We keep hearing the same thing from hospital labs that run serum and urine protein gels by hand: too much standing over the bench. They want a semi-automated agarose gel electrophoresis system. One station puts the samples on, runs the gel and dries it. The technician then moves it to a second station that stains, destains, washes and dries it. We'd build 400 a year. It has to stand on a bench space 850 mm wide and 600 deep, under a shelf at 250 when closed, and weigh no more than 25 kg.

The consumables exist already. Gels are 101 x 83 x 0.7 mm on film, with the field along the 83. Up to four applicators, each with 15 teeth over 88 mm, go at 18, 33, 48 and 63 mm from the cathode edge and touch for 15 to 60 s under their own weight. Sponge buffer strips with punched ends feed the current. Our reagent mask drops onto two 4 mm pins 80 mm apart. Runs go up to 400 V and 20 W, with the gel at 20 °C in a 25 °C room, then it dries at about 65 °C. Staining draws on four bottles through 4 mm bore hose, with a waste container on the floor, and uses at most 350 ml a bath: dilute acetic acid, alkaline buffer, water. People wipe everything with 70% ethanol.

Nobody may reach live electrodes or take a gel out mid-run, but a power cut mustn't trap it. Whatever closes over the gel should open with under 10 N and stay open. Mains is 115 or 230 V through a standard C14 inlet, 1 kVA at most, plus a 9-pin serial socket. We're a small instrument shop that does sheet metal and assembly. Any moulds have to be soft aluminium ones that open in a straight line, and side holes get drilled afterwards.

## Design

**Two wet stations and one mains supply**

The brief puts buffer, acid, 400 V and mains in one box, so I settle the layout first. Stacking the stations would save width. The running station needs about 160 mm from the floor plate to the top skin, because its cooling hangs below the gel. The staining station needs about 150 mm if the film stands upright. Together that is 310 mm, over the 250 mm shelf. So they stand side by side: gel bed on the left, keypad in the middle, staining on the right.

The chamber, the hoses and the wet ends of pump and selector sit behind a galvanised partition on the right; only the motors and a sealed grommet for wires pass through it. The 24 V supply lies at the left rear, nearly 300 mm away. It stands on 5 mm spacers, under a sloping shield that catches what falls through the vents above it.

**Three heights over a gel**

The carrier over the gel needs three positions: all clear, strips down for the run, and applicators down for the samples. A solenoid gives two. A leadscrew gives all three, but can drive the carrier into the plate if it loses count. An eccentric cam cannot overrun. With 5 mm of throw under a flat yoke, it moves the carrier 10 mm and no more.

Two springs press the yoke onto the cam. With the carrier's weight the load is about 19 N. With dry friction of 0.2 at the rim, up to 21 mm from the shaft, the cam needs at most 19 x (5 + 0.2 x 21) = 175 N mm. The geared stepper gives 400 N mm. At mid height its detent must hold 19 x 5 = 95 N mm through 85 to 1, which its data sheet has yet to show.

Two 8 mm rods carry the lift. One runs in a 40 mm long bore. The other runs in a slot, which only stops the lift from turning, so a small error in rod spacing doesn't jam it.

The applicators hang loose in 97 x 2 mm slots. At the bottom their teeth would reach about 1 mm below the gel's face, so they float up and only their own weight presses. The strips and electrodes sit in a second frame with lost motion, and stay on the gel while the applicators go down.

Wires to a moving frame would have to be unplugged for rinsing. Instead the 3 mm platinum-coated titanium electrodes land on gilt bronze leaves. Two stainless bars, 8 x 90 x 10 mm each, add 1.1 N to press them down. The carrier turns on flatted trunnions and lifts out by hand when it is upright.

**Cold, then hot**

The same plate has to hold 20 °C and later reach 65 °C. Peltier elements do both when the current is reversed; a water circuit would need a chiller and a heater. Two 40 x 40 mm elements sit between a 10 mm aluminium plate and a sink with 19 fins. A fan draws room air through slots in the floor.

A 0.25 mm polyester skin insulates the plate from the gel. It costs temperature: 20 W through 83 x 101 mm of it drops about 3 K. The elements take up to 72 W, so the sink sheds 92 W. At an estimated 0.25 K/W it runs 23 K over the room. The elements must therefore hold about 31 K between plate and sink, more with the gel's own film. That is the number I trust least here, to be checked on the modules' curves.

**A bath that stands on edge**

A flat tray would use less liquid, but a flat film keeps a puddle and dries slowly from one face. I stand the film upright in a narrow well, held by two grooved stainless 316 rods. The well is 130 x 23 mm at the mouth, and its floor falls 2° to a port. Filled to the level probes it holds a little under 300 ml and covers the film's top edge.

One reversible pump and a five-way selector serve the four bottles; the fifth way recirculates the bath. Waste leaves through a normally closed pinch valve. Hot air goes down a tube to the foot of the well and rises over both faces. It leaves by a tube that falls to the back wall, so condensate runs out. It still needs a catch cup. The overflow ledge lies 7 mm below the bore of the dryer's nozzle.

**Keeping hands out**

Two reed switches sense the lid's magnets through the closed wall of the gel bay. One is to cut the feed of the migration converter, and the controller checks it against the other. That feed is over 0.8 A (20 W at 24 V) and the reed is rated 0.5 A, so it needs a relay, which isn't in the model yet. Solenoid bolts lock the lid and the film holder during a run. Springs pull them back, so a power cut frees both. The carrier stays down, though, and is drawn to turn up only from the top height; raising it by hand must be worked out. The lid opens to about 116°, past its balance point, between two rubber friction washers.

**What 400 a year asks**

Floor, apron and rear cover are 1.5 mm steel, cut, folded and powder coated. That is about 1.05 m² of sheet with the inner walls, or 12 kg. At 3 mm the sheet alone would use up the 25 kg.

The gel bay needs sealed corners, guides and bosses, which in sheet would mean welding and sealing, so the front covers are mouldings with 3 mm walls. One moulding 750 mm wide would need a large tool and have to come off whole for any repair. I split it into migration cover, lid, front cover and slot cover. The two round the warm plate are PC-ABS, the others ABS, all of them flame-retardant. All have draft along one pull, and cross holes are drilled in jigs.

The chamber is moulded polypropylene, which stands the reagents and can be welded to its top and exhaust tube. The cam is milled acetal. The sink is sawn from an extruded profile. Skin, gaskets and chamber top are cut flat. Supply, elements, fans, motor, pump, valves, locks and dryer are bought.

**Order of assembly**

Apron, supply, sockets and drip shield go onto the chassis. The wet bay is built on its partition and drops in as one unit, followed by the main board. The migration cover is built up with its cooling stack, lift, drive, carrier and lid, then dropped in. Slot cover, keypad cover and rear cover close the box, and the holder goes in last.

**Check against the brief**

- Bench space: met by the box. 765 x 527 x 215 mm, over the port guard, finger tab, mains switch and screw heads. Plugs and their cables must fit the 73 mm behind; they aren't chosen yet.
- Mass: I expect under 20 kg; to be weighed.
- Gel, four applicator rows, strips and mask pins: met by the sizes.
- Contact for 15 to 60 s under own weight: met; the motor holds the height for as long as it is told.
- Runs at 400 V, 20 W at 20 °C, and drying at 65 °C, then staining and hot-air drying: to be tested.
- Live parts and locking: open until the relay is drawn and the carrier rises without power; interlocks to be tested on each unit.
- Lid under 10 N: met by estimate, about 4 N at the tab. It stays open: met, since its weight then lies behind the hinge.
- Bath under 350 ml: met, just under 300.
- Four bottles, floor waste, C14 inlet, serial socket: met.
- 1 kVA: met. The supply's full 350 W at 85% efficiency and a power factor of 0.6 is about 690 VA. On 115 V the board's 10 A at 24 V draws 240 / (0.85 x 0.6 x 115) = 4.1 A of the inlet's 6 A: met too.
- Moulds: met by the shapes, which leave a straight-pull tool; the side holes are drilled.
- Reagents: polypropylene, silicone and stainless 316 suit them. Ethanol on the ABS, PC-ABS and polycarbonate parts is to be tested.

Weak spots remain. When raised, the strips rise 5 mm less 1 mm of lost motion. Play and sag take more, and I estimate about 2 mm left at the front strip once the plastic has crept. Each electrode presses its leaf with only about 0.5 N, so the leaves must be kept clean. I estimate that the holder's gate snaps open at anything from 4 to 14 N, depending on tolerances; that is to be tested. The overflow has to pass the pump's 200 ml/min within 5 mm, before the liquid reaches the exhaust tube's bore, which needs a wet test.

design.py (build123d, millimetres) builds the pieces and their assembly, and ends with product, the parts list, where each made piece names the folder of its shop programs. Its other words: bodies: what moves as one, the first standing still; joins: how the copies of a body hold; joints: a tree, each at 0 in the pose drawn; after: joints that move first; holds_by: the pair that keeps a setting, or hand, or load; flexible: thin and springy; stops: copies that meet at the end of a range; followers: pushed along until they touch; springs: their two ends; order: each copy with the way it comes from, and how far; show: about six seconds of the product at work; set: formed after fitting; comes_out: pulls right out; bends: pressed aside as the other moves; yearly: how many are made in a year; spec: the ratings, loads, sizes and flows of such a product; turn: leaves its place by turning; harnesses: wires and cables with their ends, holds and runs, cut to length. Part 1 of 3:

FILE: design.py
"""Agarose gel electrophoresis system: migration module left, keypad in the middle, staining module right."""
from functools import cache
from math import acos, asin, atan2, copysign, cos, degrees, hypot, radians, sin, tan

from build123d import *

# Covers
HALF, FRONT, BACK, SKIRT = 375, -253, 260, 95
BOW, CORNER, BEVEL, BEVEL_DROP = 2000, 10, 14, 6
TOP_Z, SLOPE = 192, 6
SEAM, FOLD, EAVE = 40, 218, 185
SPLIT_X, SLOT_X, SLOT_Y, GAP = -64, 184, -45, 0.3
WALL, DRAFT, SEAM_DRAFT, PILOT = 3, 1, 0.6, 2.3
HOOD_REST, RIB_Y = 186.3, (-180, -125, -75)
TOP = Plane(Pos(0, 0, TOP_Z) * Rot(SLOPE, 0, 0))
VENT_X, VENT_Y, VENT_D, VENT_PITCH = -210, 156, 4.6, 10

# Base
T, COLLAR_H, FOOT, PAINT = 1.5, 1.3, 15, 0.2
FLOOR = FOOT + T
BASE_X, BASE_FRONT, BASE_BACK, BASE_R = HALF - WALL - GAP, -210, BACK - T, 25
HOOD_X = BASE_X + PAINT
LEDGE, LUG_Y, BULKHEAD_Y, PARTITION_X, PARTITION_TOP = 160, 50, 33, 176, 154
MIGRATION_LUGS, FRONT_LUGS, SLOT_LUGS = ([(x, LUG_Y) for x in xs] for xs in ((-340, -100), (-40, 60, 155), (348,)))
FEET = [(x, y) for x in (-330, 330) for y in (-170, 220)]
APRON_SCREWS = [(y, 26) for y in (-165, 20, 225)]
SKIRT_SCREWS, SLOT_SCREWS, HOOD_SCREWS = ([(y, SKIRT + 7) for y in ys] for ys in ((-170, -70), (-25, 20), (70, 230)))
BACK_SCREWS = [(x, 165) for x in (-300, 0, 300)]
BULKHEAD_SCREWS = [(x, BULKHEAD_Y - 10) for x in (-340, -100, 150)]
PARTITION_SCREWS = [(PARTITION_X + 12, y) for y in (-180, -60, 225)]
PILLARS = [(352, -30), (352, 105)]
AUX, WASTE_SOCKET, JACK_PITCH = (122, 50.5), (165, 50.5), 25
JACKS = [(AUX[0] + s * JACK_PITCH / 2, AUX[1]) for s in (-1, 1)]
FLUSH_SCREWS = [(189, 36.5), (189, 130)]
INLET, SUPPLY, SUPPLY_LIFT = (-40, 75), (-228, 140), 5
SHIELD_SCREWS = [(x, SUPPLY[1] + y) for x in (-320, -140) for y in (-74, 74)]
DECK_POSTS, FRONT_POSTS, SPACER_L = [(-200, -222), (-100, -228)], [(-48, -225), (178, -220)], 60
EARTH, BOND, BED_BOND, APRON_BOND, HOOD_BOND = (-95, 228), (-290, 236), (-86, 70), (205, 60), (205, 140)
INLET_SCREWS = [(INLET[0] + s * 31, INLET[1]) for s in (-1, 1)]
SUPPLY_HOLES = [(x, y) for x in (-75, 75) for y in (-25, 25)]
SUPPLY_SCREWS = [(SUPPLY[0] + x, SUPPLY[1] + y) for x, y in SUPPLY_HOLES]
BOARD_AT, BOARD_SIZE, BOARD_Z, PCB = (25, -90), (150, 190), FOOT + 8, 1.6
BOARD_HOLES = [(x, y) for x in (-69, 69) for y in (-89, 0, 89)] + [(0, 89)]
BOARD_SCREWS = [(BOARD_AT[0] + x, BOARD_AT[1] + y) for x, y in BOARD_HOLES]
FLOOR_MOUNTS, LEDGE_MOUNT, WALL_MOUNT = [(-120, -15), (-50, 85), (90, 190), (55, 80), (215, 25)], (105, 48), (-60, 105)
SOCKETS = {  # on the main board: name, place of pin 1, turn, nets
    "J1": ("Power", -46, 89, 180, "VIN GND"),
    "J2": ("Bed", -66, 16, 0, "PEL_A PEL_B NTC GND FUSED FAN1"),
    "J3": ("Electrodes", -66, -67.8, 90, "ANODE CATHODE"),
    "J4": ("Drive", -66, 40, 90, "FUSED COIL_A COIL_B COIL_C COIL_D FUSED FAN2 FUSED HOME GND"),
    "J5": ("Lid", -66, -30, 90, "FUSED LOCK1 FUSED LID FUSED LID2"),
    "J6": ("Chamber", 66, -12, 270, "FUSED LOCK2 HOLDER GND FUSED DRAIN LEVEL GND"),
    "J7": ("Fluidics", 52, 36, 0, "HEATER_FEED HEATER FUSED BLOWER PUMP_A PUMP_B FUSED GND STEP VALVE_HOME"),
    "J8": ("Back wall", 28, 86, 0, "AUX_TX AUX_RX GND WASTE GND"),
    "J9": ("Panel", 58, -60, 0, "+5V GND SDA SCL"),
}

# Control panel, in the plane of the top
PAD_AT, PAD_SIZE, PAD_R, FOIL, EMBOSS = (61, -108), (220, 238), 2.5, 0.28, 0.6
LCD_AT, LCD_SIZE, LCD_R, PANE = (61, -54), (157, 27), 2, 1.5
KEY_ROWS = [-109 - 25.5 * k for k in range(4)]
DIGIT_KEYS = [(17 + 23.5 * k, y) for y in KEY_ROWS for k in range(3)]
SIDE_KEYS = [(-25, y) for y in KEY_ROWS] + [(147, y) for y in KEY_ROWS[:2]]
UP_KEY, DOWN_KEY, ENTER_KEY = (105, -156), (105, -189), (147, -177)
KEYS = [*DIGIT_KEYS, *SIDE_KEYS, UP_KEY, DOWN_KEY, ENTER_KEY]
PANEL_DEPTH, KEY_BOARD_AT, KEY_BOARD_SIZE = 9.4, (61, -146), (200, 108)
KEY_BOARD_HOLES = [(x, y) for x in (-68, 22, 68) for y in (-28, 24)]
LCD_HOLES = [(x, y) for x in (-87.5, 87.5) for y in (-13.25, 13.25)]
PANEL_SCREWS = [(c[0] + x, c[1] + y) for c, spots in ((KEY_BOARD_AT, KEY_BOARD_HOLES), (LCD_AT, LCD_HOLES)) for x, y in spots]

# Lid and tub
BED_X, TUB_HALF, TUB_BACK, LID_BACK, LID_GAP = -217, 134.5, 10.5, 6, 0.7
SCOOP_AT, SCOOP_R, SCOOP_H = (-121, -213), 50, 50
HINGE, LID_EYE, LID_MAGNETS = (-1.5, 183), (-200, 135), [(-168, 135), (-184, 122)]
HINGE_D, HINGE_L, BRAKE = 6, 307, (14, 6.2, 3)
BOLT_STROKE, BOLT_REACH, NOSE_D, NOSE_L, NUT_ROOM = 6, 7.5, 10, 4, 3

# Migration bed, about the middle of the gel at deck level
BED_Y, DECK = -140, 115
BED = Plane((BED_X, BED_Y, DECK))
GEL, SKIN, STOP_T, GASKET_T, LEAF = (101, 83, 0.7), 0.25, 0.5, 6, 0.3
PLATE, PELTIER = (110, 126, 10), (40, 40, 4)
PELTIERS, MASK_PINS = [(0, -22), (0, 22)], [(-40, -57), (40, -57)]
CLAMP_SCREWS = [(x, y) for x in (-35, 35) for _, y in PELTIERS]
THERMISTOR, CUT_OUT, MASK_SEAT, CLAMP_THREAD, CLAMP_DRILL = (-30, -6), (52, -6), 3.97, 6.5, 8
SINK, SINK_BASE, FIN, FIN_H, FIN_PITCH = (134, 110), 6, 1.6, 32, 5
FINS = [x for x in range(-50, 51, FIN_PITCH) if abs(x) != CLAMP_SCREWS[-1][0]]
SINK_TOP = -PLATE[2] - PELTIER[2]
SINK_UNDER = SINK_TOP - SINK_BASE
SHROUD_UNDER = SINK_UNDER - FIN_H - 2
SINK_SCREWS = [(x, y) for x in (-62, 62) for y in (-45, 45)]
PLATE_BOND, SINK_CUT_OUT, DUCT_H = (48, 59), (18, SINK_TOP - SINK_BASE / 2), 25
INTAKES = [(BED_X + 8.5 * k, BED_Y + y) for k in range(-4, 5) for y in (-19.5, 19.5)]
FAN_HOLES, SMALL_FAN_HOLES = ([(x, y) for x in (-p / 2, p / 2) for y in (-p / 2, p / 2)] for p in (71.5, 32))
TUB_VENTS = [(0, 0)] + [(12 * cos(radians(a)), 12 * sin(radians(a))) for a in range(0, 360, 60)]
TUB_WALL = Plane(Pos(BED_X, TUB_BACK, SKIRT) * Rot(90 - SEAM_DRAFT, 0, 0) * Pos(0, 46, 0))

# Carrier and its lift
ROWS = [row - GEL[1] / 2 for row in (18, 33, 48, 63)]  # from the cathode edge
ELECTRODE_Y, ELECTRODE_Z, ELECTRODE_D, ELECTRODE_SPAN = 36.5, 7.4, 3, (-62, 82)
HOOK_X, HOOK, TOE, TAB_Z = 59.5, (3, 7), 1, 3.5
CONTACT, CONTACT_PEG, CRANK, LEAF_Z, OVERTRAVEL = (76, 1), -8, 5, 3.4, 2.2
DECK_MOUNTS = [(-68, 76), (68, 76), (112, -10)]
HANGERS = [(x, y) for x in (-59, 59) for y in (-28, 28)]
LOWER_Z, UPPER_Z, RAIL_H, EAR_Z, HANGER_Z, CARRIER_HALF = 9, 18, 16, 31, 27, 68
BALLAST = (8, 90, 10)
PIVOT, RAISED, TRUNNION_D, TRUNNION_FLATS = (105, UPPER_Z + RAIL_H / 2), 100, 6, 3
LIFT_Y, ROD_D, YOKE_Z, YOKE_T, HEAD_T, GUIDE_Z = 88, 8, -52, 3, 2, -30
LIFT_L = UPPER_Z - HEAD_T - YOKE_Z
HEAD_FRONT, DECK_RIB, DECK_RIB_X = 64, 2.2, 35
LIFT_RODS, GUIDE_TOP, SPRING_D, SPRING_WIRE = [(-30, LIFT_Y), (30, LIFT_Y)], 10, 10.5, 0.7
CAM_R, CAM_W, THROW, SHAFT_D = 16, 9, 5, 6
SHAFT_Z, BRACKET_Y = YOKE_Z - YOKE_T - CAM_R, 100
CAM_SEAT = BRACKET_Y + T - LIFT_Y - CAM_W / 2
BRACKET_SCREWS, LOCK_SCREWS, MOTOR_HOLES = [(-25, 113), (25, 113)], [(122, -58), (122, -30)], [(-12, 0), (12, 0)]
HOME_SENSOR, SENSOR_D, SENSOR_L, SENSOR_GAP, YOKE = (14, YOKE_Z + THROW), 8, 30, 1, (76, 14)
SENSOR_BACK = BRACKET_Y + T - LIFT_Y - YOKE[1] / 2 - SENSOR_GAP - SENSOR_L

# Staining module, about the middle of the slot
STAIN_X, STAIN_Y = 272, -3
STAIN = Plane((STAIN_X, STAIN_Y, 0))
HANDLE, HANDLE_FOOT, HANDLE_TOP, ARCH = (142, 27), 186, 211, 170
SEAT_Z, SEAT_LIP = 188.7, (56, -13.8)
WELL, WELL_Z, FALL, HEAD_BACK, BOSS_H, ROOF_T, FOAM = (65, 11.5), 56, 2, 33, 6, 2, 2
FLANGE_X, HOLDER_EYE, BRACKET_HOLES = 85, (5, 175), [(80, -15), (80, 15)]
CHAMBER_SCREWS = [(s * x, HOLDER_EYE[0] + y) for s in (-1, 1) for x, y in BRACKET_HOLES]
DRAINS, OVERFLOW, OVERFLOW_Z = [(-58, 0), (22, 0)], (38, 24), 147
AIR_IN, AIR_OUT, AIR_D, DOWN_TUBE, TUBE_MITRE, EXHAUST_FALL, EXHAUST_L = (0, 177), (54, 175), 16, 20, 20, 2.5, 234
EXHAUST_PORT = (STAIN_X + AIR_OUT[0], AIR_OUT[1] - (BASE_BACK - STAIN_Y - HEAD_BACK) * tan(radians(EXHAUST_FALL)))
PROBES, PROBE_BACK = [(-50, 155), (-25, 155)], 17
MAGNETS, MAGNET_D, MAGNET_L, MAGNET_Z = [(s * 61, s * HOLDER_EYE[0]) for s in (1, -1)], 4, 10, HOLDER_EYE[1] - 1
ROD_X, ROD, GROOVE, FLARE, GATE_Z, GATE_W, GATE_T = 52, (12, 6, 128), (2, 5, GEL[1] + 1.5), 6, 68, (7, 11), 3
PIN_X, PIN_D, PIN_HEAD, PIN_SHANK, PIN_PRESS, GATE_GRIP = 55, 3, (5.5, 1.2), (2.5, 7), 0.025, 3.3
STRIP_AT, STRIP_SIZE, STRIP_WALL = (105, 46), (264, 32, 16), 2.5
PORTS = [(STRIP_AT[0] + 30 * (k - 2.5), STRIP_AT[1]) for k in range(6)]  # overflow, waste, four reagents
PORT_THREADS = [10] + [8] * 5
PUMP, SELECTOR, GROMMET, PINCH, DRYER = (90, 118), (175, 110), (22, 120), (315, 60), (STAIN_X + AIR_IN[0], 84)
UNIT_HOLES, PINCH_HOLES, DRYER_HOLES = [(-28, 0), (28, 0)], [(0, -18), (0, 18)], [(-40, 0), (40, 0)]
UNIT_SCREWS = [(c[0] + x, c[1] + y) for c in (PUMP, SELECTOR) for x, y in UNIT_HOLES]
PINCH_SCREWS = [(PINCH[0] + x, PINCH[1] + y) for x, y in PINCH_HOLES]
SHELF_SCREWS = [(STAIN_X + x, STAIN_Y + y) for x, y in CHAMBER_SCREWS] + [(DRYER[0] + x, DRYER[1] + y) for x, y in DRYER_HOLES]
SELECTOR_WAYS = [(15 * cos(radians(a)), 15 * sin(radians(a))) for a in range(126, 486, 72)]

CUT, KEEP, FLIP = Mode.SUBTRACT, Mode.INTERSECT, Rot(180, 0, 0)
XY, SIDE, FACE = Plane.XY, Plane.YZ, Plane.XZ  # heights along +z, +x and -y


def top_z(y):
    return TOP_Z + y * tan(radians(SLOPE))


def lean(height, angle=DRAFT):
    return abs(height) * tan(radians(angle))


# Features: each works on the part that is being built
def block(x0, x1, y0, y1, z0, z1, taper=0, r=0, mode=Mode.ADD, plane=XY):
    """A block that narrows by taper on its way from z0 to z1."""
    ends = []
    for z, less in ((z0, 0), (z1, lean(z1 - z0, taper))):
        with BuildSketch(plane.offset(z)) as s, Locations(((x0 + x1) / 2, (y0 + y1) / 2)):
            Rectangle(abs(x1 - x0) - 2 * less, abs(y1 - y0) - 2 * less)
            if r:
                fillet(s.vertices(), r - less)
        ends.append(s.sketch)
    loft(ends, ruled=True, mode=mode)


def pad(at, size, z0, z1, **how):
    block(at[0] - size[0] / 2, at[0] + size[0] / 2, at[1] - size[1] / 2, at[1] + size[1] / 2, z0, z1, **how)


def posts(spots, d, z0, z1, taper=0, mode=Mode.ADD, plane=XY):
    """Round posts that narrow by taper on their way from z0 to z1."""
    with Locations(*seats(plane, spots, z0, z1 < z0)):
        low = (Align.CENTER, Align.CENTER, Align.MIN)
        if taper:
            Cone(d / 2, d / 2 - lean(z1 - z0, taper), abs(z1 - z0), align=low, mode=mode)
        else:
            Cylinder(d / 2, abs(z1 - z0), align=low, mode=mode)


def holes(spots, d, z0, z1, plane=XY, taper=0):
    posts(spots, d, z0, z1, taper, CUT, plane)


def drilled(rows):
    """Holes that are drilled afterwards, in a jig."""
    for row in rows:
        holes(*row)


def steps(*rows, bore=0):
    """A round piece from rows of diameter, start and end."""
    for d, z0, z1 in rows:
        posts([(0, 0)], d, z0, z1)
    if bore:
        holes([(0, 0)], bore, -300, 300)


def hexagon(flats, z0, z1, mode=Mode.ADD):
    with BuildSketch(XY.offset(z0)) as s:
        RegularPolygon(flats / 2, 6, major_radius=False)
    extrude(s.sketch, z1 - z0, mode=mode)


def bent(plane, line, z0, z1, r=T, t=T):
    """Sheet bent along a middle line, with inside radius r."""
    ways = [(Vector(b) - Vector(a)).normalized() for a, b in zip(line, line[1:])]
    turns = list(zip(map(Vector, line), ways[:1] + ways, ways + ways[-1:]))
    corners = [(at + Vector(0, 0, side * t / 2).cross(a + b) / (1 + a.dot(b)), side * a.cross(b).Z) for side in (-1, 1) for at, a, b in turns[::-side]]
    with BuildSketch(plane.offset(z0)) as s:
        Polygon(*(corner for corner, _ in corners), align=None)
        for corner, inside in corners:
            if inside:
                fillet(s.vertices().sort_by_distance(corner)[0], r if inside > 0 else r + t)
    extrude(s.sketch, z1 - z0, dir=plane.z_dir)


def collars(spots, z, way=1, plane=XY):
    """Drawn collars, tapped M3, on the sheet's face at z."""
    posts(spots, 3 + T, z, z + way * COLLAR_H, plane=plane)
    holes(spots, 3, z - way * T, z + way * COLLAR_H, plane)


def barbs(spots, z, way=1, plane=XY, hose=4):
    """Barbs, 10 long, for hose of that bore."""
    posts(spots, hose, z, z + way * 6, plane=plane)
    posts(spots, hose + 1, z + way * 6, z + way * 10, 8, plane=plane)
    holes(spots, hose - 1.2, z - way * 4, z + way * 10, plane)


def seats(plane, spots, z=0, flipped=False):
    return [plane.location * Pos(x, y, z) * Rot(180 * flipped, 0, 0) for x, y in spots]


def field(x, y, columns, rows):
    """Staggered vent holes about (x, y)."""
    return [(x + VENT_PITCH * (i + j % 2 / 2 - columns / 2 + 0.25), y + VENT_PITCH / 2 * (j - (rows - 1) / 2)) for j in range(rows) for i in range(columns)]


# Sheet metal
def exhaust_notch(way):
    """The back wall and the rear cover close round the exhaust tube from below and above."""
    pad((EXHAUST_PORT[0], EXHAUST_PORT[1] + way * 4), (AIR_D + 1, AIR_D + 8.4), T - BASE_BACK, -BACK, mode=CUT, plane=FACE)


def make_chassis():
    side, back, front, z = BASE_X - T - PAINT, BASE_BACK - T, BASE_FRONT + T + PAINT, FOOT + T / 2
    with BuildPart() as p:
        bent(SIDE, [(front + T / 2, 26), (front + T / 2, z), (BASE_FRONT + BASE_R, z)], BASE_R - BASE_X, BASE_X - BASE_R)
        bent(SIDE, [(back - 8, z), (back + T / 2, z), (back + T / 2, 40)], 2 * T - side, side - 2 * T)
        bent(FACE, [(T / 2 - side, 33), (T / 2 - side, z), (side - T / 2, z), (side - T / 2, 33)], 8 - back, -BASE_FRONT - BASE_R)
        with BuildSketch(XY.offset(FOOT)):  # the corners stay open to drain, but too narrow for a finger
            Polygon((BASE_R - BASE_X, front + 2 * T), (BASE_X - BASE_R, front + 2 * T), (side - 2 * T, BASE_FRONT + BASE_R), (2 * T - side, BASE_FRONT + BASE_R), align=None)
        extrude(amount=T)
        block(GAP - side, side - GAP, back, BASE_BACK, 26, EAVE - 8)
        collars(BULKHEAD_SCREWS + PARTITION_SCREWS + PINCH_SCREWS + SHIELD_SCREWS, FOOT, -1)
        for s in (-1, 1):
            collars(APRON_SCREWS, s * (side - T), -s, SIDE)
        collars(BACK_SCREWS + INLET_SCREWS, -back, 1, FACE)
        for spots, d in ((PILLARS, 3.4), (BOARD_SCREWS, 4.2), ([EARTH, BOND, BED_BOND], 4), (SUPPLY_SCREWS, VENT_D)):
            holes(spots, d, FOOT, FLOOR)
        for at in INTAKES:
            pad(at, (6, 36), FOOT, FLOOR, mode=CUT)
        exhaust_notch(1)
        for at, size in ((INLET, (48, 28)), (AUX, (18.4, 11))):  # IEC 60320 C14 module; D-sub 9, with webs of one thickness
            pad(at, size, -back, -BASE_BACK, mode=CUT, plane=FACE)
        for spots, d in (([WASTE_SOCKET], 10.2), (JACKS, 3.2), (FLUSH_SCREWS, 5.5)):
            holes(spots, d, -back, -BASE_BACK, FACE)
        holes(FLUSH_SCREWS, 7.7, -BASE_BACK, -back, FACE, 45)
    return p.part


def make_apron():
    x, y, flat = BASE_X - T / 2, BASE_FRONT + T / 2, BASE_X - BASE_R - 6
    with BuildPart() as p:
        bent(SIDE, [(y, 80), (y, SKIRT - T / 2), (FRONT, SKIRT - T / 2)], -flat, flat)  # soffit on which the covers stand
        posts([(0, FRONT + BOW)], 2 * BOW - WALL, 0, SKIRT, mode=KEEP)
        bent(XY, [(-x, BASE_BACK), (-x, y), (x, y), (x, BASE_BACK)], FOOT, SKIRT - 3 * T, BASE_R - T)
        for s in (-1, 1):
            block(s * BASE_X, s * (BASE_X - T), BASE_FRONT + BASE_R + 6, BASE_BACK, 80, SKIRT + 14)
            collars(SKIRT_SCREWS + HOOD_SCREWS + SLOT_SCREWS * (s > 0), s * (BASE_X - T), -s, SIDE)
            holes(field(s * 272, 55, 12, 11), VENT_D, -BASE_FRONT, -BASE_FRONT - T, FACE)
        holes(APRON_SCREWS, 3.4, -HALF, HALF, SIDE)
        for spot, d in zip(PORTS, PORT_THREADS):
            holes([spot], d + 0.4, 0, HALF, SIDE)
        holes(DECK_POSTS + FRONT_POSTS, 3.4, SKIRT - T, SKIRT)
        holes([APRON_BOND], 4, 0, -HALF, SIDE)
    return p.part


def make_rear_cover():
    mid = TOP.offset(-T / 2)
    front, fold = (SEAM + T) / cos(radians(SLOPE)), FOLD / cos(radians(SLOPE))
    lip, nose, ridge, *rim = ((q.Y, q.Z) for q in (mid.from_local_coords((0, y, z)) for y, z in ((front, -9), (front, 0), (fold, 0), (front - 1, -2 * T), (fold - 2, -2 * T))))
    eave, x = (BACK - T / 2, EAVE), HOOD_X + T / 2
    roof = Plane((0, (ridge[0] + eave[0]) / 2, (ridge[1] + eave[1]) / 2), (1, 0, 0), (0, ridge[1] - eave[1], eave[0] - ridge[0]))
    with BuildPart() as p:
        bent(SIDE, [lip, nose, ridge, eave, (eave[0], 155)], T - BASE_X, BASE_X - T)
        bent(Plane(mid.location * Rot(90, 0, 0)), [(-x, -6), (-x, 0), (x, 0), (x, -6)], 2 - fold, -front - 1.5 * T)
        for s in (-1, 1):
            with BuildSketch(SIDE.offset(s * x)):
                Polygon((rim[0][0], SKIRT), (BACK, SKIRT), (BACK, EAVE), rim[1], rim[0], align=None)
            extrude(amount=T / 2, both=True)
        holes(field(VENT_X, VENT_Y - 2, 25, 23), VENT_D, -T, T, mid)
        holes(field(VENT_X, 0, 25, 7), VENT_D, -T, T, roof)
        holes(HOOD_SCREWS, 3.4, -HALF, HALF, SIDE)
        holes([HOOD_BOND], 4, 0, -HALF, SIDE)
        holes(BACK_SCREWS, 3.4, -BACK, -BASE_BACK, FACE)
        exhaust_notch(-1)
    return p.part


def make_drip_shield():  # roof over the mains supply, which sheds to the rear what falls through the vents
    front, back, z = SUPPLY[1] - 64, SUPPLY[1] + 64, FLOOR + T / 2
    with BuildPart() as p:
        bent(SIDE, [(front - 16, z), (front, z), (front, 78), (back, 68), (back, z), (back + 16, z)], SUPPLY[0] - 116, SUPPLY[0] + 124)
        holes(SHIELD_SCREWS, 3.4, FLOOR, FLOOR + T)
    return p.part


def make_bulkhead():
    y = BULKHEAD_Y + T / 2
    with BuildPart() as p:
        bent(SIDE, [(y - 18, FLOOR + T / 2), (y, FLOOR + T / 2), (y, LEDGE - T / 2), (LUG_Y + 10, LEDGE - T / 2)], -364, PARTITION_X - 4)
        for x0, x1 in ((-330, -100), (-50, 150)):  # cooling air; wiring
            block(x0, x1, 26, 148, -y - T, -y + T, mode=CUT, plane=FACE)
        holes(BULKHEAD_SCREWS, 3.4, FLOOR, FLOOR + T)
        collars(MIGRATION_LUGS + FRONT_LUGS, LEDGE - T, -1)
    return p.part


def make_partition():  # wall of the wet bay, with the shelf that carries the chamber
    x, back = PARTITION_X + T / 2, BASE_BACK - 1.5 * T
    with BuildPart() as p:
        block(PARTITION_X, PARTITION_X + T, -200, back - 6, 25, PARTITION_TOP)
        bent(FACE, [(x + 18, FLOOR + T / 2), (x, FLOOR + T / 2), (x, 30)], 6 - back, 200)
        bent(FACE, [(x, 140), (x, LEDGE - T / 2), (360, LEDGE - T / 2)], -122, 38)
        bent(XY, [(x, back - 10), (x, back), (x + 21, back)], 26, 142)
        block(-69.5, 69.5, -16, HEAD_BACK + 3.5, LEDGE - T, LEDGE, mode=CUT, plane=STAIN)
        collars(SHELF_SCREWS + SLOT_LUGS, LEDGE - T, -1)
        collars(UNIT_SCREWS, PARTITION_X, -1, SIDE)
        holes(PARTITION_SCREWS + PILLARS, 3.4, FLOOR, LEDGE)
        for spots, d in (([PUMP, SELECTOR], 31), ([GROMMET], 14)):
            holes(spots, d, x - T, x + T, SIDE)
        holes(FLUSH_SCREWS, 5.4, -back - T, -back + T, FACE)
    return p.part


def make_pillar():
    with BuildPart() as p:
        steps((ROD_D, 0, LEDGE - T - FLOOR))
        tapped_ends(LEDGE - T - FLOOR)
    return p.part


def tapped_ends(length):
    for z, s in ((0, 1), (length, -1)):
        holes([(0, 0)], 3, z, z + s * 8)
        holes([(0, 0)], 2.5, z, z + s * 10)


# Moulded covers
MIGRATION_BAY = ((-380, -280), (SPLIT_X - GAP, -280), (SPLIT_X - GAP, SEAM), (-380, SEAM))
FRONT_BAY = ((SPLIT_X + GAP, -280), (380, -280), (380, SLOT_Y), (SLOT_X, SLOT_Y), (SLOT_X, SEAM), (SPLIT_X + GAP, SEAM))
SLOT_BAY = ((SLOT_X + GAP, SLOT_Y + GAP), (380, SLOT_Y + GAP), (380, SEAM), (SLOT_X + GAP, SEAM))
LID_HALF = TUB_HALF - LID_GAP
LID_BAY = ((BED_X - LID_HALF, -280), (BED_X + LID_HALF, -280), (BED_X + LID_HALF, LID_BACK), (BED_X - LID_HALF, LID_BACK))


@cache
def hull(inset=0, scoop=False):
    """The shape that the front covers share: bowed front, sloping top, bevelled edge."""
    with BuildPart() as p:
        with BuildSketch(XY.offset(SKIRT)) as plan:
            with Locations((0, FRONT + BOW)):
                Circle(BOW - inset)
            with Locations((0, -100)):
                Rectangle(2 * (HALF - inset), 320, mode=KEEP)
            fillet(plan.vertices().group_by(Axis.Y)[0], CORNER - inset)
        extrude(amount=120, taper=DRAFT)
        split(bisect_by=TOP.offset(-inset), keep=Keep.BOTTOM)
        middle, rim = TOP.location * Pos(0, FRONT + BOW, -inset), BOW - BEVEL - inset / 5
        with BuildSketch(middle * Rot(0, 0, -105) * Rot(90, 0, 0)):
            Polygon((rim - BEVEL, BEVEL_DROP), (rim + 2 * BEVEL, -2 * BEVEL_DROP), (rim + 2 * BEVEL, BEVEL_DROP), align=None)
        revolve(axis=Axis(middle), revolution_arc=30, mode=CUT)
        if not inset:
            fillet([e for e in p.edges() if e.bounding_box().min.Z > SKIRT + 1 and e.center().Y < SEAM], 2)
        if scoop:
            posts([SCOOP_AT], 2 * (SCOOP_R - inset), SKIRT, SKIRT + SCOOP_H, 18)
    return p.part


def bay(corners, inset=0):
    """One cover's share of the hull."""
    with BuildPart() as p:
        with BuildSketch(XY.offset(SKIRT)):
            Polygon(*corners, align=None)
            if inset:
                offset(amount=-inset, kind=Kind.INTERSECTION)
        extrude(amount=120, taper=SEAM_DRAFT)
    return p.part


def tub(grow=0):
    """The room under the lid, open at the front."""
    with BuildPart() as p:
        block(BED_X - TUB_HALF - grow, BED_X + TUB_HALF + grow, -280, TUB_BACK + grow, SKIRT, 220, -SEAM_DRAFT)
        add(hull(5 + grow).split(XY.offset(DECK - grow), Keep.BOTTOM), mode=CUT)
    return p.part


def cover(corners, lugs, with_tub=False):
    """A shell with its skirt outside, short walls at the seams and lugs at the back."""
    room = (hull(WALL) & bay(corners, WALL)) + hull(WALL).split(XY.offset(LEDGE), Keep.BOTTOM)
    add(hull() & bay(corners))
    add([tub(), room - tub(WALL)] if with_tub else room, mode=CUT)
    for x, y in lugs:
        block(x - 10, x + 10, SEAM - 2, y + 7, LEDGE, LEDGE + WALL)
        block(x + 7, x + 9.2, SEAM - 2, SEAM + 7, LEDGE + WALL, HOOD_REST, SEAM_DRAFT)  # gusset, on which the rear cover's lip bears when leant on
    holes(lugs, 3.6, LEDGE, LEDGE + WALL)


TUB_SIDE = BED_X + TUB_HALF
MIGRATION_HOLES = [
    *[([HINGE], HINGE_D + 0.1, x0, x1, SIDE) for x0, x1 in ((BED_X - TUB_HALF, BED_X - TUB_HALF - 5), (SPLIT_X, TUB_SIDE - 1))],
    ([LID_EYE], 5, TUB_SIDE + 4, TUB_SIDE - 1, SIDE), (LIFT_RODS[:1], ROD_D + 0.15, GUIDE_TOP, GUIDE_Z, BED),
    (TUB_VENTS, 8.5, 0.5, -WALL - 1, TUB_WALL), (SMALL_FAN_HOLES, 3.4, 0.5, -WALL - 1, TUB_WALL), (SKIRT_SCREWS, 3.4, -HALF, 4 - HALF, SIDE)]


def make_migration_cover(jig=MIGRATION_HOLES):
    with BuildPart() as p:
        cover(MIGRATION_BAY, MIGRATION_LUGS, True)
        pad((0, 0), (PLATE[0] + 0.8, PLATE[1] + 0.8), 0, -WALL, mode=CUT, plane=BED)
        posts(SINK_SCREWS + BRACKET_SCREWS + LOCK_SCREWS, 7, -WALL, SINK_TOP, DRAFT, plane=BED)
        pad((0, LIFT_Y), (2 * TUB_HALF + WALL, DECK_RIB), -WALL, GUIDE_Z, taper=SEAM_DRAFT, plane=BED)  # ribs carry rod guides and drive to the tub's walls
        for x, z in [(x, SINK_TOP) for x, _ in BRACKET_SCREWS] + [(s * DECK_RIB_X, GUIDE_Z) for s in (-1, 1)]:
            block(x - DECK_RIB / 2, x + DECK_RIB / 2, LIFT_Y, TUB_BACK + WALL / 2 - BED_Y, -WALL, z, SEAM_DRAFT, plane=BED)
        holes(SINK_SCREWS + BRACKET_SCREWS + LOCK_SCREWS, PILOT + 0.1, SINK_TOP, 0.5 - WALL, BED, SEAM_DRAFT)
        for z in (GUIDE_TOP, GUIDE_Z):  # rod guides, raised against spills
            posts(LIFT_RODS, 14, -1, z, SEAM_DRAFT, plane=BED)
        holes(LIFT_RODS[:1], ROD_D, GUIDE_Z, GUIDE_TOP, BED, SEAM_DRAFT)
        pad(LIFT_RODS[1], (ROD_D + 1.4, ROD_D + 0.25), GUIDE_Z, GUIDE_TOP, taper=-SEAM_DRAFT, r=ROD_D / 2 - 0.2, mode=CUT, plane=BED)  # a slot, narrowest at the spring's seat: the second rod only keeps the lift from turning
        for s in (-1, 1):
            holes([(s * CONTACT[0], s * CONTACT[1])], 3.2, 0, -WALL, BED)
            posts([(s * CONTACT[0], s * (CONTACT[1] + CONTACT_PEG))], 3.1, 0, LEAF_Z + 2, DRAFT, plane=BED)  # keys the contact leaf
        posts(DECK_POSTS, 7, DECK - WALL, SKIRT, SEAM_DRAFT)
        holes(DECK_POSTS, PILOT + 0.1, SKIRT, DECK - WALL, taper=SEAM_DRAFT)
        drilled(jig)
    return p.part


LID_CHEEK = ((-280, SKIRT), (20, SKIRT), (20, HINGE[1] - 8), (-20, HINGE[1] - 8), (-165, DECK), (-280, DECK))
LID_HOLES = [
    *[([HINGE], HINGE_D + 0.2, BED_X + s * LID_HALF, BED_X + s * (LID_HALF - 5), SIDE) for s in (-1, 1)],
    ([LID_EYE, *LID_MAGNETS], 6.1, BED_X + LID_HALF, BED_X + LID_HALF - 5, SIDE)]


def make_lid(jig=LID_HOLES):
    with BuildPart() as under:
        with BuildSketch(SIDE):
            Polygon(*LID_CHEEK, align=None)
        extrude(amount=-HALF)
        add(bay(LID_BAY, WALL))
        add(hull(WALL, True), mode=KEEP)
    with BuildPart() as p:
        add(hull(0, True) & bay(LID_BAY))
        add(under.part, mode=CUT)
        split(bisect_by=XY.offset(SKIRT + 0.5))
        drilled(jig)
    return p.part


FRONT_HOLES = [(PANEL_SCREWS, PILOT, -PANEL_DEPTH, 0.6 - WALL, TOP), (SKIRT_SCREWS, 3.4, HALF, HALF - 4, SIDE)]
SLOT_HOLES = [(SLOT_SCREWS, 3.4, HALF, HALF - 4, SIDE)]


def make_front_cover(jig=FRONT_HOLES):
    with BuildPart() as p:
        cover(FRONT_BAY, FRONT_LUGS)
        block(SLOT_X - 10, SLOT_X + 10, SLOT_Y + 7, 16, LEDGE - 1, 184, 3, mode=CUT)  # clears the holder lock
        for y in RIB_Y:  # they bear on the partition when a hand leans on the cover
            pad((PARTITION_X + T / 2, y), (18, 1.8), top_z(y) - 2, PARTITION_TOP + GAP, taper=SEAM_DRAFT)
        for spot in FRONT_POSTS:  # for the inserts by which the front edge is screwed to the soffit
            posts([spot], 7.5, top_z(spot[1]) - 2, SKIRT + SPACER_L, SEAM_DRAFT)
            holes([spot], 4, SKIRT + SPACER_L, top_z(spot[1]) - WALL, taper=SEAM_DRAFT)
        add(panel_recess(), mode=CUT)
        posts(PANEL_SCREWS, 8, -WALL, -PANEL_DEPTH, SLOPE + DRAFT, plane=TOP)
        with Locations(*(seat.position for seat in seats(TOP, PANEL_SCREWS, -6.7))):  # cored along the pull, then drilled square to the panel
            Cylinder(0.75, 7.2, mode=CUT)
        drilled(jig)
    return p.part


def panel_recess():
    """Seats of keypad and window, the display's opening, and a hole for each switch."""
    with BuildPart() as p:
        pad(PAD_AT, (PAD_SIZE[0] + 1, PAD_SIZE[1] + 1), 1, -FOIL, taper=8, r=3, plane=TOP)
        pad(LCD_AT, (LCD_SIZE[0] + 9, LCD_SIZE[1] + 9), 0, -FOIL - PANE, taper=8, plane=TOP)
        pad(LCD_AT, (LCD_SIZE[0] + 1, LCD_SIZE[1] + 1), 0, -WALL, taper=8, plane=TOP)
        posts(KEYS, 10, 0, -WALL, 8, plane=TOP)
        posts(KEYS, 22, 0, -FOIL - 0.3, 8, plane=TOP)  # the foil lies free round each key
    return p.part


def make_slot_cover(jig=SLOT_HOLES):
    with BuildPart() as p:
        cover(SLOT_BAY, SLOT_LUGS)
        block(SLOT_X - 10, SLOT_X + 10, SLOT_Y + 7, SEAM + 10, LEDGE - 1, 184.5, 3, mode=CUT)  # clears the lock
        block(STAIN_X - 15, 336.5, SEAM - 6, SEAM + 10, LEDGE - 1, HOOD_REST, 3, mode=CUT)  # clears the dryer's nozzle and the exhaust
        with BuildSketch(STAIN.offset(HANDLE_FOOT)):
            SlotOverall(HANDLE[0] + 1, HANDLE[1] + 1)
        extrude(amount=10, taper=DRAFT, mode=CUT)
        drilled(jig)
    return p.part


# Control panel
def key_relief(inset=0):
    """The keypad's face with its embossed keys; with inset, its underside."""
    with BuildPart() as p:
        pad(PAD_AT, PAD_SIZE, -5, -inset, r=PAD_R)
        with BuildSketch(XY.offset(-inset)) as keys:
            with Locations(*DIGIT_KEYS):
                RectangleRounded(20 - inset, 13 - inset, 2.5)
            with Locations(*SIDE_KEYS):
                RectangleRounded(28 - inset, 13 - inset, 5)
            with Locations(ENTER_KEY):
                RectangleRounded(26 - inset, 32 - inset, 2.5)
            with Locations(Pos(UP_KEY), Pos(DOWN_KEY) * Rot(0, 0, 180)):
                Polygon((inset - 14, inset / 2 - 5), (14 - inset, inset / 2 - 5), (0, 10 - inset), align=None)
        for key in keys.sketch.faces():
            extrude(key, EMBOSS, taper=28)
    return p.part


def make_keypad():
    with BuildPart() as p:
        add(key_relief())
        add(key_relief(FOIL), mode=CUT)
        pad(LCD_AT, LCD_SIZE, -1, 1, r=LCD_R, mode=CUT)
    return p.part


def flat(size, thickness, spots=(), d=3.2, r=0):
    with BuildPart() as p:
        pad((0, 0), size, 0, thickness, r=r)
        if spots:
            holes(spots, d, 0, thickness)
    return p.part


def make_window():
    return flat((LCD_SIZE[0] + 8, LCD_SIZE[1] + 8), PANE, r=1)


def make_key_board():
    return flat(KEY_BOARD_SIZE, PCB, KEY_BOARD_HOLES)


def make_main_board():
    return flat(BOARD_SIZE, PCB, BOARD_HOLES)


# Migration bed
POCKET_HOLES = [([THERMISTOR, CUT_OUT], 4.1, PLATE[0] / 2, PLATE[0] / 2 - 16, SIDE)]
SINK_HOLES = [([SINK_CUT_OUT], 4.1, SINK[0] / 2, SINK[0] / 2 - 16, SIDE)]


def make_gel_plate():
    with BuildPart() as p:
        pad((0, 0), PLATE, -PLATE[2], 0)
        holes(MASK_PINS, MASK_SEAT, -PLATE[2], 0)
        holes([*CLAMP_SCREWS, PLATE_BOND], 3, -PLATE[2], CLAMP_THREAD - PLATE[2])
        holes([*CLAMP_SCREWS, PLATE_BOND], 2.5, -PLATE[2], CLAMP_DRILL - PLATE[2])
        drilled(POCKET_HOLES)
    return p.part


def make_skin():  # self-adhesive film that insulates the plate and seals it to the deck
    return flat((PLATE[0] + 24, PLATE[1] + 20), SKIN, MASK_PINS, 4, 4)


def make_gel_stop():
    return flat((90, 5), STOP_T, r=1)


def make_peltier_gasket():  # places the sealed elements and insulates plate from sink; the leads leave by its slots
    with BuildPart() as p:
        add(flat((PLATE[0] - 4, SINK[1] - 4), GASKET_T, CLAMP_SCREWS, 6, 3))
        for x, y in PELTIERS:
            pad((x, y), (PELTIER[0] + 0.4, PELTIER[1] + 0.4), 0, GASKET_T, mode=CUT)
            block(x, PLATE[0], y + 7, y + 17, 0, GASKET_T, mode=CUT)
    return p.part


def make_heat_sink():
    with BuildPart() as p:
        pad((0, 0), SINK, SINK_UNDER, SINK_TOP)
        with BuildSketch(XY.offset(SINK_UNDER)), Locations(*((x, 0) for x in FINS)):
            Rectangle(FIN, SINK[1])
        extrude(amount=-FIN_H)
        holes(SINK_SCREWS + CLAMP_SCREWS, 3.4, SINK_UNDER, SINK_TOP)
        drilled(SINK_HOLES)
    return p.part


def make_intake_duct():  # lets the fan draw only through the floor
    with BuildPart() as p:
        pad((0, 0), (104, 104), 0, DUCT_H, r=6)
        pad((0, 0), (80, 80), 0, DUCT_H, r=3, mode=CUT)
    return p.part


def make_fan_cover():
    x, high, low = FINS[-1] + 3, SINK_UNDER - T / 2, SHROUD_UNDER + T / 2
    with BuildPart() as p:
        bent(FACE, [(-SINK[0] / 2, high), (-x, high), (-x, low), (x, low), (x, high), (SINK[0] / 2, high)], -SINK[1] / 2, SINK[1] / 2)
        holes([(0, 0)], 76, SHROUD_UNDER, 0)
        holes(SINK_SCREWS, 3.4, SHROUD_UNDER, 0)
        collars(FAN_HOLES, SHROUD_UNDER + T)
    return p.part


def make_contact():  # leaf on which an electrode lands with 0.5 N
    low, high = LEAF_Z + LEAF / 2, ELECTRODE_Z - (ELECTRODE_D + LEAF) / 2
    with BuildPart() as p:
        bent(SIDE, [(CONTACT_PEG - 4, low), (CRANK, low), (CRANK + 4, high), (ELECTRODE_Y - CONTACT[1] + 3, high)], -5, 5, 1, LEAF)
        holes([(0, 0), (0, CONTACT_PEG)], 3.2, 0, ELECTRODE_Z)
    return p.part


# Carrier and lift
ELECTRODE_HOLES = [([(-ELECTRODE_Y, ELECTRODE_Z), (ELECTRODE_Y, ELECTRODE_Z)], ELECTRODE_D - 0.1, s * (HOOK_X + 2), s * (HOOK_X - 2), SIDE) for s in (-1, 1)]
HOOKS = [(s * HOOK_X, y) for s in (-1, 1) for y in (-ELECTRODE_Y, ELECTRODE_Y)]


def hook_windows():
    """The room over the hooks' toes."""
    with BuildPart() as p:
        for x, y in HOOKS:
            pad((x + copysign(HOOK[0] / 2 + TOE, x), y), (2 * TOE, HOOK[1] + 1), TAB_Z, LOWER_Z + WALL, taper=-DRAFT)
    return p.part


def make_electrode_frame(jig=ELECTRODE_HOLES):  # it lies on the gel by its buffer strips
    with BuildPart() as p:
        pad((0, 0), (2 * CARRIER_HALF, 96), LOWER_Z, LOWER_Z + WALL, r=4)
        pad((0, 0), (102, 58), LOWER_Z, LOWER_Z + WALL, r=2, mode=CUT)
        for x, y in HOOKS:  # they hold the electrodes, and the strips' punched ends lie on their outward toes
            at, size = (x + copysign(TOE / 2, x), y), (HOOK[0] + TOE, HOOK[1])
            pad(at, size, TAB_Z - 0.6, LOWER_Z, taper=-SEAM_DRAFT)
            pad(at, size, TAB_Z - 0.6, SKIN + 1, taper=30)
        add(hook_windows(), mode=CUT)
        posts(HANGERS, 6, LOWER_Z + WALL, HANGER_Z, SEAM_DRAFT)
        holes(HANGERS, PILOT + 0.1, HANGER_Z, LOWER_Z + WALL, taper=SEAM_DRAFT)
        drilled(jig)
    return p.part


def make_ballast():  # hangs the electrode frame on the carrier, and presses it on contacts and strips
    return flat(BALLAST, BALLAST[2], [(0, y) for _, y in HANGERS[:2]])


def make_electrode():  # titanium under a coat of platinum
    with BuildPart() as p:
        posts([(0, 0)], ELECTRODE_D, *ELECTRODE_SPAN, plane=SIDE)
    return p.part


def make_applicator_frame():
    hub = CARRIER_HALF + HEAD_T
    with BuildPart() as p:
        block(1 - CARRIER_HALF, CARRIER_HALF - 1, -48, 62, UPPER_Z, UPPER_Z + WALL)
        pad((0, -52), (40, 28), UPPER_Z, UPPER_Z + WALL, r=8)  # finger tab
        for s in (-1, 1):
            block(s * CARRIER_HALF, s * (CARRIER_HALF - 3.5), -48, PIVOT[0] + 14, UPPER_Z, UPPER_Z + RAIL_H, SEAM_DRAFT)
            block(s * hub, s * (CARRIER_HALF - 1), PIVOT[0] - 6, PIVOT[0] + 14, UPPER_Z, UPPER_Z + RAIL_H, SEAM_DRAFT)
            with BuildSketch(SIDE.offset(s * CARRIER_HALF)), Locations(PIVOT):  # trunnion: its flats pass the lift head's slot when the carrier stands upright
                Circle(TRUNNION_D / 2)
                Rectangle(2 * TRUNNION_D, TRUNNION_FLATS, mode=KEEP)
            extrude(amount=s * (2 * HEAD_T + 1))
            for y in ROWS:  # guides for the applicators' ends
                pad((s * 49, y), (7, 8), EAR_Z, UPPER_Z + WALL, taper=-SEAM_DRAFT)
        posts(HANGERS, 9.6, UPPER_Z + WALL, HANGER_Z - 1, DRAFT)
        holes(HANGERS, 6.6, HANGER_Z, UPPER_Z, taper=SEAM_DRAFT)
        for y in ROWS:  # slots with flared mouths
            pad((0, y), (97, 2), UPPER_Z, EAR_Z, taper=-SEAM_DRAFT, mode=CUT)
            pad((0, y), (97, 2), EAR_Z - 4, EAR_Z, taper=-30, mode=CUT)
    return p.part


PIVOT_HOLES = [([PIVOT], TRUNNION_D + 0.2, s * (CARRIER_HALF + 5), s * CARRIER_HALF, SIDE) for s in (-1, 1)]


def make_lift_head(jig=PIVOT_HOLES):  # the carrier lies on it, and leans on its back edge when raised
    x, z, past = CARRIER_HALF + GAP + 1.5 * HEAD_T, UPPER_Z - HEAD_T / 2, radians(RAISED - 90)
    back = PIVOT[0] - (RAIL_H / 2 + (RAIL_H / 2 + HEAD_T) * sin(past)) / cos(past)
    with BuildPart() as p:
        bent(FACE, [(-x, z + 8), (-x, z), (x, z), (x, z + 8)], -back, -HEAD_FRONT, HEAD_T, HEAD_T)
        for s in (-1, 1):
            block(HEAD_FRONT, PIVOT[0] + 8, UPPER_Z + HEAD_T, UPPER_Z + RAIL_H, s * (x - HEAD_T / 2), s * (x + HEAD_T / 2), plane=SIDE)
        with BuildSketch(SIDE), Locations(PIVOT):
            Rectangle(TRUNNION_FLATS + 0.6, RAIL_H, align=(Align.CENTER, Align.MIN))
            Polygon((0, TRUNNION_D / 2), (6, RAIL_H - 5), (-6, RAIL_H - 5), align=None)  # lead-in
        extrude(amount=80, both=True, mode=CUT)
        holes(LIFT_RODS, 3.4, 0, UPPER_Z)
        drilled(jig)
    return p.part


def make_lift_rod():
    with BuildPart() as p:
        steps((ROD_D, 0, LIFT_L))
        tapped_ends(LIFT_L)
    return p.part


def make_yoke():
    return flat(YOKE, YOKE_T, [(x, 0) for x, _ in LIFT_RODS], 3.4, 3)


def make_lift_spring():
    return ring(SPRING_D, SPRING_D - 2 * SPRING_WIRE, GUIDE_Z - YOKE_Z)


SET_SCREW_HOLES = [([(0, CAM_W / 2)], 3, CAM_R - THROW, 2, SIDE)]


def make_cam():
    with BuildPart() as p:
        posts([(-THROW, 0)], 2 * CAM_R, 0, CAM_W)
        holes([(0, 0)], SHAFT_D, 0, CAM_W)
        drilled(SET_SCREW_HOLES)
    return p.part


def make_drive_bracket():
    y = BRACKET_Y + T / 2
    with BuildPart() as p:
        bent(SIDE, [(y, SHAFT_Z - 18), (y, SINK_TOP - T / 2), (y + 20, SINK_TOP - T / 2)], -32, 32)
        holes(BRACKET_SCREWS, 3.4, SINK_TOP - T, SINK_TOP)
        for spots, d in (([(0, SHAFT_Z)], 12.2), ([(x, SHAFT_Z) for x, _ in MOTOR_HOLES], 3.4), ([HOME_SENSOR], SENSOR_D + 0.2)):
            holes(spots, d, -y - T, -y + T, FACE)
    return p.part


def make_hinge_rod():  # shut in between the left skirt and the front cover
    return ring(HINGE_D, 0, HINGE_L)


def make_lid_bracket():  # carries the lid's lock and reed switches
    x, z = LOCK_X - T / 2, DECK + SINK_TOP - T / 2
    with BuildPart() as p:
        bent(FACE, [(x - 26, z), (x, z), (x, LID_EYE[1] + 10)], -LID_MAGNETS[0][0] - 10, 10 - LID_EYE[0])
        holes([LID_EYE, *LID_MAGNETS], NOSE_D + 0.2, x - T, x + T, SIDE)
        holes(LOCK_SCREWS, 3.4, SINK_TOP - T, SINK_TOP, BED)
    return p.part


# Staining
RIM = Plane((0, 0, top_z(STAIN_Y) - WALL - 0.7 * FOAM), TOP.x_dir, TOP.z_dir)
SUMP = Plane(Pos(*DRAINS[0], WELL_Z) * Rot(0, -FALL, 0))
EXHAUST = Plane(Pos(AIR_OUT[0], HEAD_BACK, AIR_OUT[1]) * Rot(-90 - EXHAUST_FALL, 0, 0))
PROBE_IN, PROBE_OUT = (y - lean(LEDGE - PROBES[0][1], SEAM_DRAFT) for y in (PROBE_BACK, PROBE_BACK + WALL))
CHAMBER_HOLES = [
    ([AIR_IN], AIR_D, -HEAD_BACK - 4, 1 - HEAD_BACK, FACE), ([(0, 0)], AIR_D, 5, -1, EXHAUST), ([OVERFLOW], PORT_THREADS[0], OVERFLOW_Z, LEDGE + WALL, XY),
    (DRAINS, 6, WELL_Z - WALL - BOSS_H, WELL_Z + WALL, XY), ([HOLDER_EYE], 4.6, -WELL[0] - 4, 1 - WELL[0], SIDE), (PROBES, 3.2, -PROBE_BACK - WALL, 1 - PROBE_BACK, FACE)]
SOCKET_Z, CROSS_PIN_Z, TUBE_Y = 178, 182, WELL[1] + DOWN_TUBE / 2
HANDLE_HOLES = [
    ([(-ROD_X, CROSS_PIN_Z), (ROD_X, CROSS_PIN_Z)], 3, 6, -6, FACE), (MAGNETS, MAGNET_D + 0.1, MAGNET_Z - 0.8, MAGNET_Z + MAGNET_L, XY),
    *[([(s * HOLDER_EYE[0], HOLDER_EYE[1])], 5.5, -s * 64.5, -s * 61, SIDE) for s in (-1, 1)]]


def well(wall=0):
    """The room for the bath, with a bay for the down tube and a recess for the probes; its floor falls to the first port."""
    x, y = WELL
    with BuildPart() as p:
        block(-x - wall, x + wall, -y - wall, y + wall, LEDGE, WELL_Z - 5, SEAM_DRAFT, 3 + wall)
        block(-11.5 - wall, 11.5 + wall, 0, HEAD_BACK + wall, LEDGE, WELL_Z - 5, SEAM_DRAFT, 2 + wall)
        block(-58 - wall, -17 + wall, 0, PROBE_BACK + wall, LEDGE, PROBES[0][1] - 12 - wall, SEAM_DRAFT, 2 + wall)
        split(bisect_by=SUMP.offset(-wall))
    return p.part


def make_chamber(jig=CHAMBER_HOLES):
    (x, y), weir = WELL, LEDGE + WALL
    with BuildPart() as p:
        add(well(WALL))
        block(-FLANGE_X, FLANGE_X, -20, HEAD_BACK + 5.5, LEDGE, weir, r=4)
        block(-x - 4, x + 4, -y - 4, HEAD_BACK + 4, weir, 200, SEAM_DRAFT, 7)
        posts(DRAINS, 11, WELL_Z + 1, WELL_Z - WALL - BOSS_H, DRAFT)
        posts([OVERFLOW], 15.5, LEDGE, OVERFLOW_Z, DRAFT)
        add(well(), mode=CUT)
        extrude(well().faces().sort_by(Axis.Z)[-1], WALL, mode=CUT)
        block(-x, x, -y, HEAD_BACK, weir, 200, -SEAM_DRAFT, 3, CUT)
        block(3 - x, x - 3, 0, y - 0.5, weir - 2, weir, -45, mode=CUT)  # leads the holder off the ledge
        split(bisect_by=RIM.offset(-ROOF_T), keep=Keep.BOTTOM)
        block(-SEAT_LIP[0], SEAT_LIP[0], SEAT_LIP[1], -y - 0.4, SEAT_Z - 6, SEAT_Z, SEAM_DRAFT)  # locates the chamber top, and gives the handle a level seat
        holes(DRAINS, 5, 0, WELL_Z + 5)
        holes([OVERFLOW], PORT_THREADS[0] - 1, weir, OVERFLOW_Z, taper=SEAM_DRAFT)
        holes(CHAMBER_SCREWS, 3.6, LEDGE, weir)
        drilled(jig)
    return p.part


def make_chamber_top():  # closes the chamber's head, carries the handle, and reaches under the slot's ends to catch drips
    with BuildPart() as p:
        block(-76, 76, -19, HEAD_BACK + 4, -ROOF_T, 0, r=3)
        pad((0, 0), (2 * WELL[0], 2 * WELL[1] - 1.5), -ROOF_T, 0, r=1.5, mode=CUT)
        block(-SEAT_LIP[0] - GAP, SEAT_LIP[0] + GAP, SEAT_LIP[1] - 0.5, 0, -ROOF_T, 0, mode=CUT)
    return p.part


def make_slot_gasket():
    with BuildPart() as p:
        pad((0, 0), (152, 38), 0, FOAM, r=3)
        pad((0, 0), (HANDLE[0] + 2, HANDLE[1] + 2), 0, FOAM, r=HANDLE[1] / 2, mode=CUT)
    return p.part

def make_down_tube():  # takes the dryer's air to the foot of the well, from where it rises on both faces of the gel
    with BuildPart() as p:
        pad((0, TUBE_Y), (DOWN_TUBE, DOWN_TUBE), WELL_Z, 200)
        pad((0, TUBE_Y), (DOWN_TUBE - 2 * T, DOWN_TUBE - 2 * T), WELL_Z, 200, mode=CUT)
        split(bisect_by=RIM.offset(-ROOF_T), keep=Keep.BOTTOM)
        split(bisect_by=Plane(Pos(0, TUBE_Y, GATE_Z) * Rot(-TUBE_MITRE, 0, 0)))
        holes([AIR_IN], AIR_D + 0.5, -TUBE_Y, -HEAD_BACK, FACE)
    return p.part


def make_exhaust_tube():  # falls to the back wall, so that condensate runs out
    return ring(AIR_D, AIR_D - 2, EXHAUST_L)


def make_chamber_bracket():  # carries the holder's lock or reed switch
    x, z = HEAD_X - T / 2, LEDGE + WALL + T / 2
    with BuildPart() as p:
        bent(FACE, [(FLANGE_X, z), (x, z), (x, HOLDER_EYE[1] + 8)], -20, 20)
        holes([(0, HOLDER_EYE[1])], NOSE_D + 0.2, x - T, x + T, SIDE)
        holes(BRACKET_HOLES, 3.4, z - T, z + T)
    return p.part


@cache
def arch(inset=0):
    with BuildPart() as p:
        with BuildSketch(XY.offset(HANDLE_FOOT)):
            SlotOverall(HANDLE[0] - 2 * inset, HANDLE[1] - 2 * inset)
        extrude(amount=30, taper=6)
        posts([(0, HANDLE_TOP - ARCH)], 2 * (ARCH - inset), -20, 20, mode=KEEP, plane=FACE)
        fillet(p.faces().filter_by(GeomType.CYLINDER).sort_by(SortBy.AREA)[-1].edges(), 6 - inset)
    return p.part


def make_handle(jig=HANDLE_HOLES, staked=True):  # both ends are alike, so that it is locked and sensed either way round
    with BuildPart() as groove:
        pad((0, 0), (2.5, 40), 180, 220, taper=-DRAFT)
        add(arch(1), mode=CUT)
    with BuildPart() as outside:
        pad((0, 0), (160, 40), TOP_Z, 220)
        add(arch(1.8), mode=CUT)
    with BuildPart() as end:
        pad((-63, 4.8), (2.6, 10), 205, 164, taper=SEAM_DRAFT)  # the bolt's tongue
        pad((-61.3, 1), (6, 2.4), 205, 156, taper=SEAM_DRAFT)  # rib
        for at, way in (((-64, 0, 163), (3, 0, 2)), ((-63, 10, 172), (0, -4, 3))):  # both are sloped to lead into the slot
            split(bisect_by=Plane(at, z_dir=way))
        pad((-ROD_X, 0), (ROD[0] + 4, ROD[1] + 4), SOCKET_Z, 205, taper=-SEAM_DRAFT, r=2)
        posts(MAGNETS[1:], 7, 205, MAGNET_Z - 0.8, SEAM_DRAFT)
        holes(MAGNETS[1:], MAGNET_D - 0.3, MAGNET_Z - 0.8, 205, taper=SEAM_DRAFT)
        pad((-ROD_X, 0), ROD, GATE_Z + ROD[2], SOCKET_Z, taper=-SEAM_DRAFT, mode=CUT)
        pad((-ROD_X, 0), (ROD[0] - 2, ROD[1] - 1), GATE_Z + ROD[2], 205, taper=DRAFT, mode=CUT)
        add(outside.part, mode=CUT)
    with BuildPart() as p:
        add(arch())
        add([arch(2.5), groove.part], mode=CUT)
        split(bisect_by=XY.offset(SEAT_Z))
        add([end.part, Rot(0, 0, 180) * end.part])
        drilled(jig)
        if staked:
            add([seat * ring(MAGNET_D + 1, MAGNET_D - 1, 0.8) for seat in seats(XY, MAGNETS, MAGNET_Z - 0.8)])
    return p.part


ROD_HOLES = [([(ROD_X - PIN_X, 0)], PIN_SHANK[0], 0, PIN_SHANK[1] + 2, XY), ([(0, CROSS_PIN_Z - GATE_Z)], 2.98, ROD[1] / 2, -ROD[1], FACE)]


def make_holder_rod():  # its groove, flared at the mouth, takes the edge of the gel
    wide, deep, long = GROOVE
    with BuildPart() as p:
        pad((0, 0), ROD, 0, ROD[2])
        with BuildSketch(SIDE.offset(ROD[0] / 2)):
            SlotOverall(2 * long, wide, rotation=90)
            Polygon((-wide, 0), (wide, 0), (0, 2 * FLARE), align=None)
        extrude(amount=-deep, mode=CUT)
        drilled(ROD_HOLES)
    return p.part


def make_pivot_pin():  # stands behind the groove, clear of the gel's way
    with BuildPart() as p:
        steps((PIN_HEAD[0], 0, PIN_HEAD[1]), (PIN_D, 0, -GATE_GRIP), (PIN_SHANK[0] + PIN_PRESS, -GATE_GRIP, -GATE_GRIP - PIN_SHANK[1]))
    return p.part
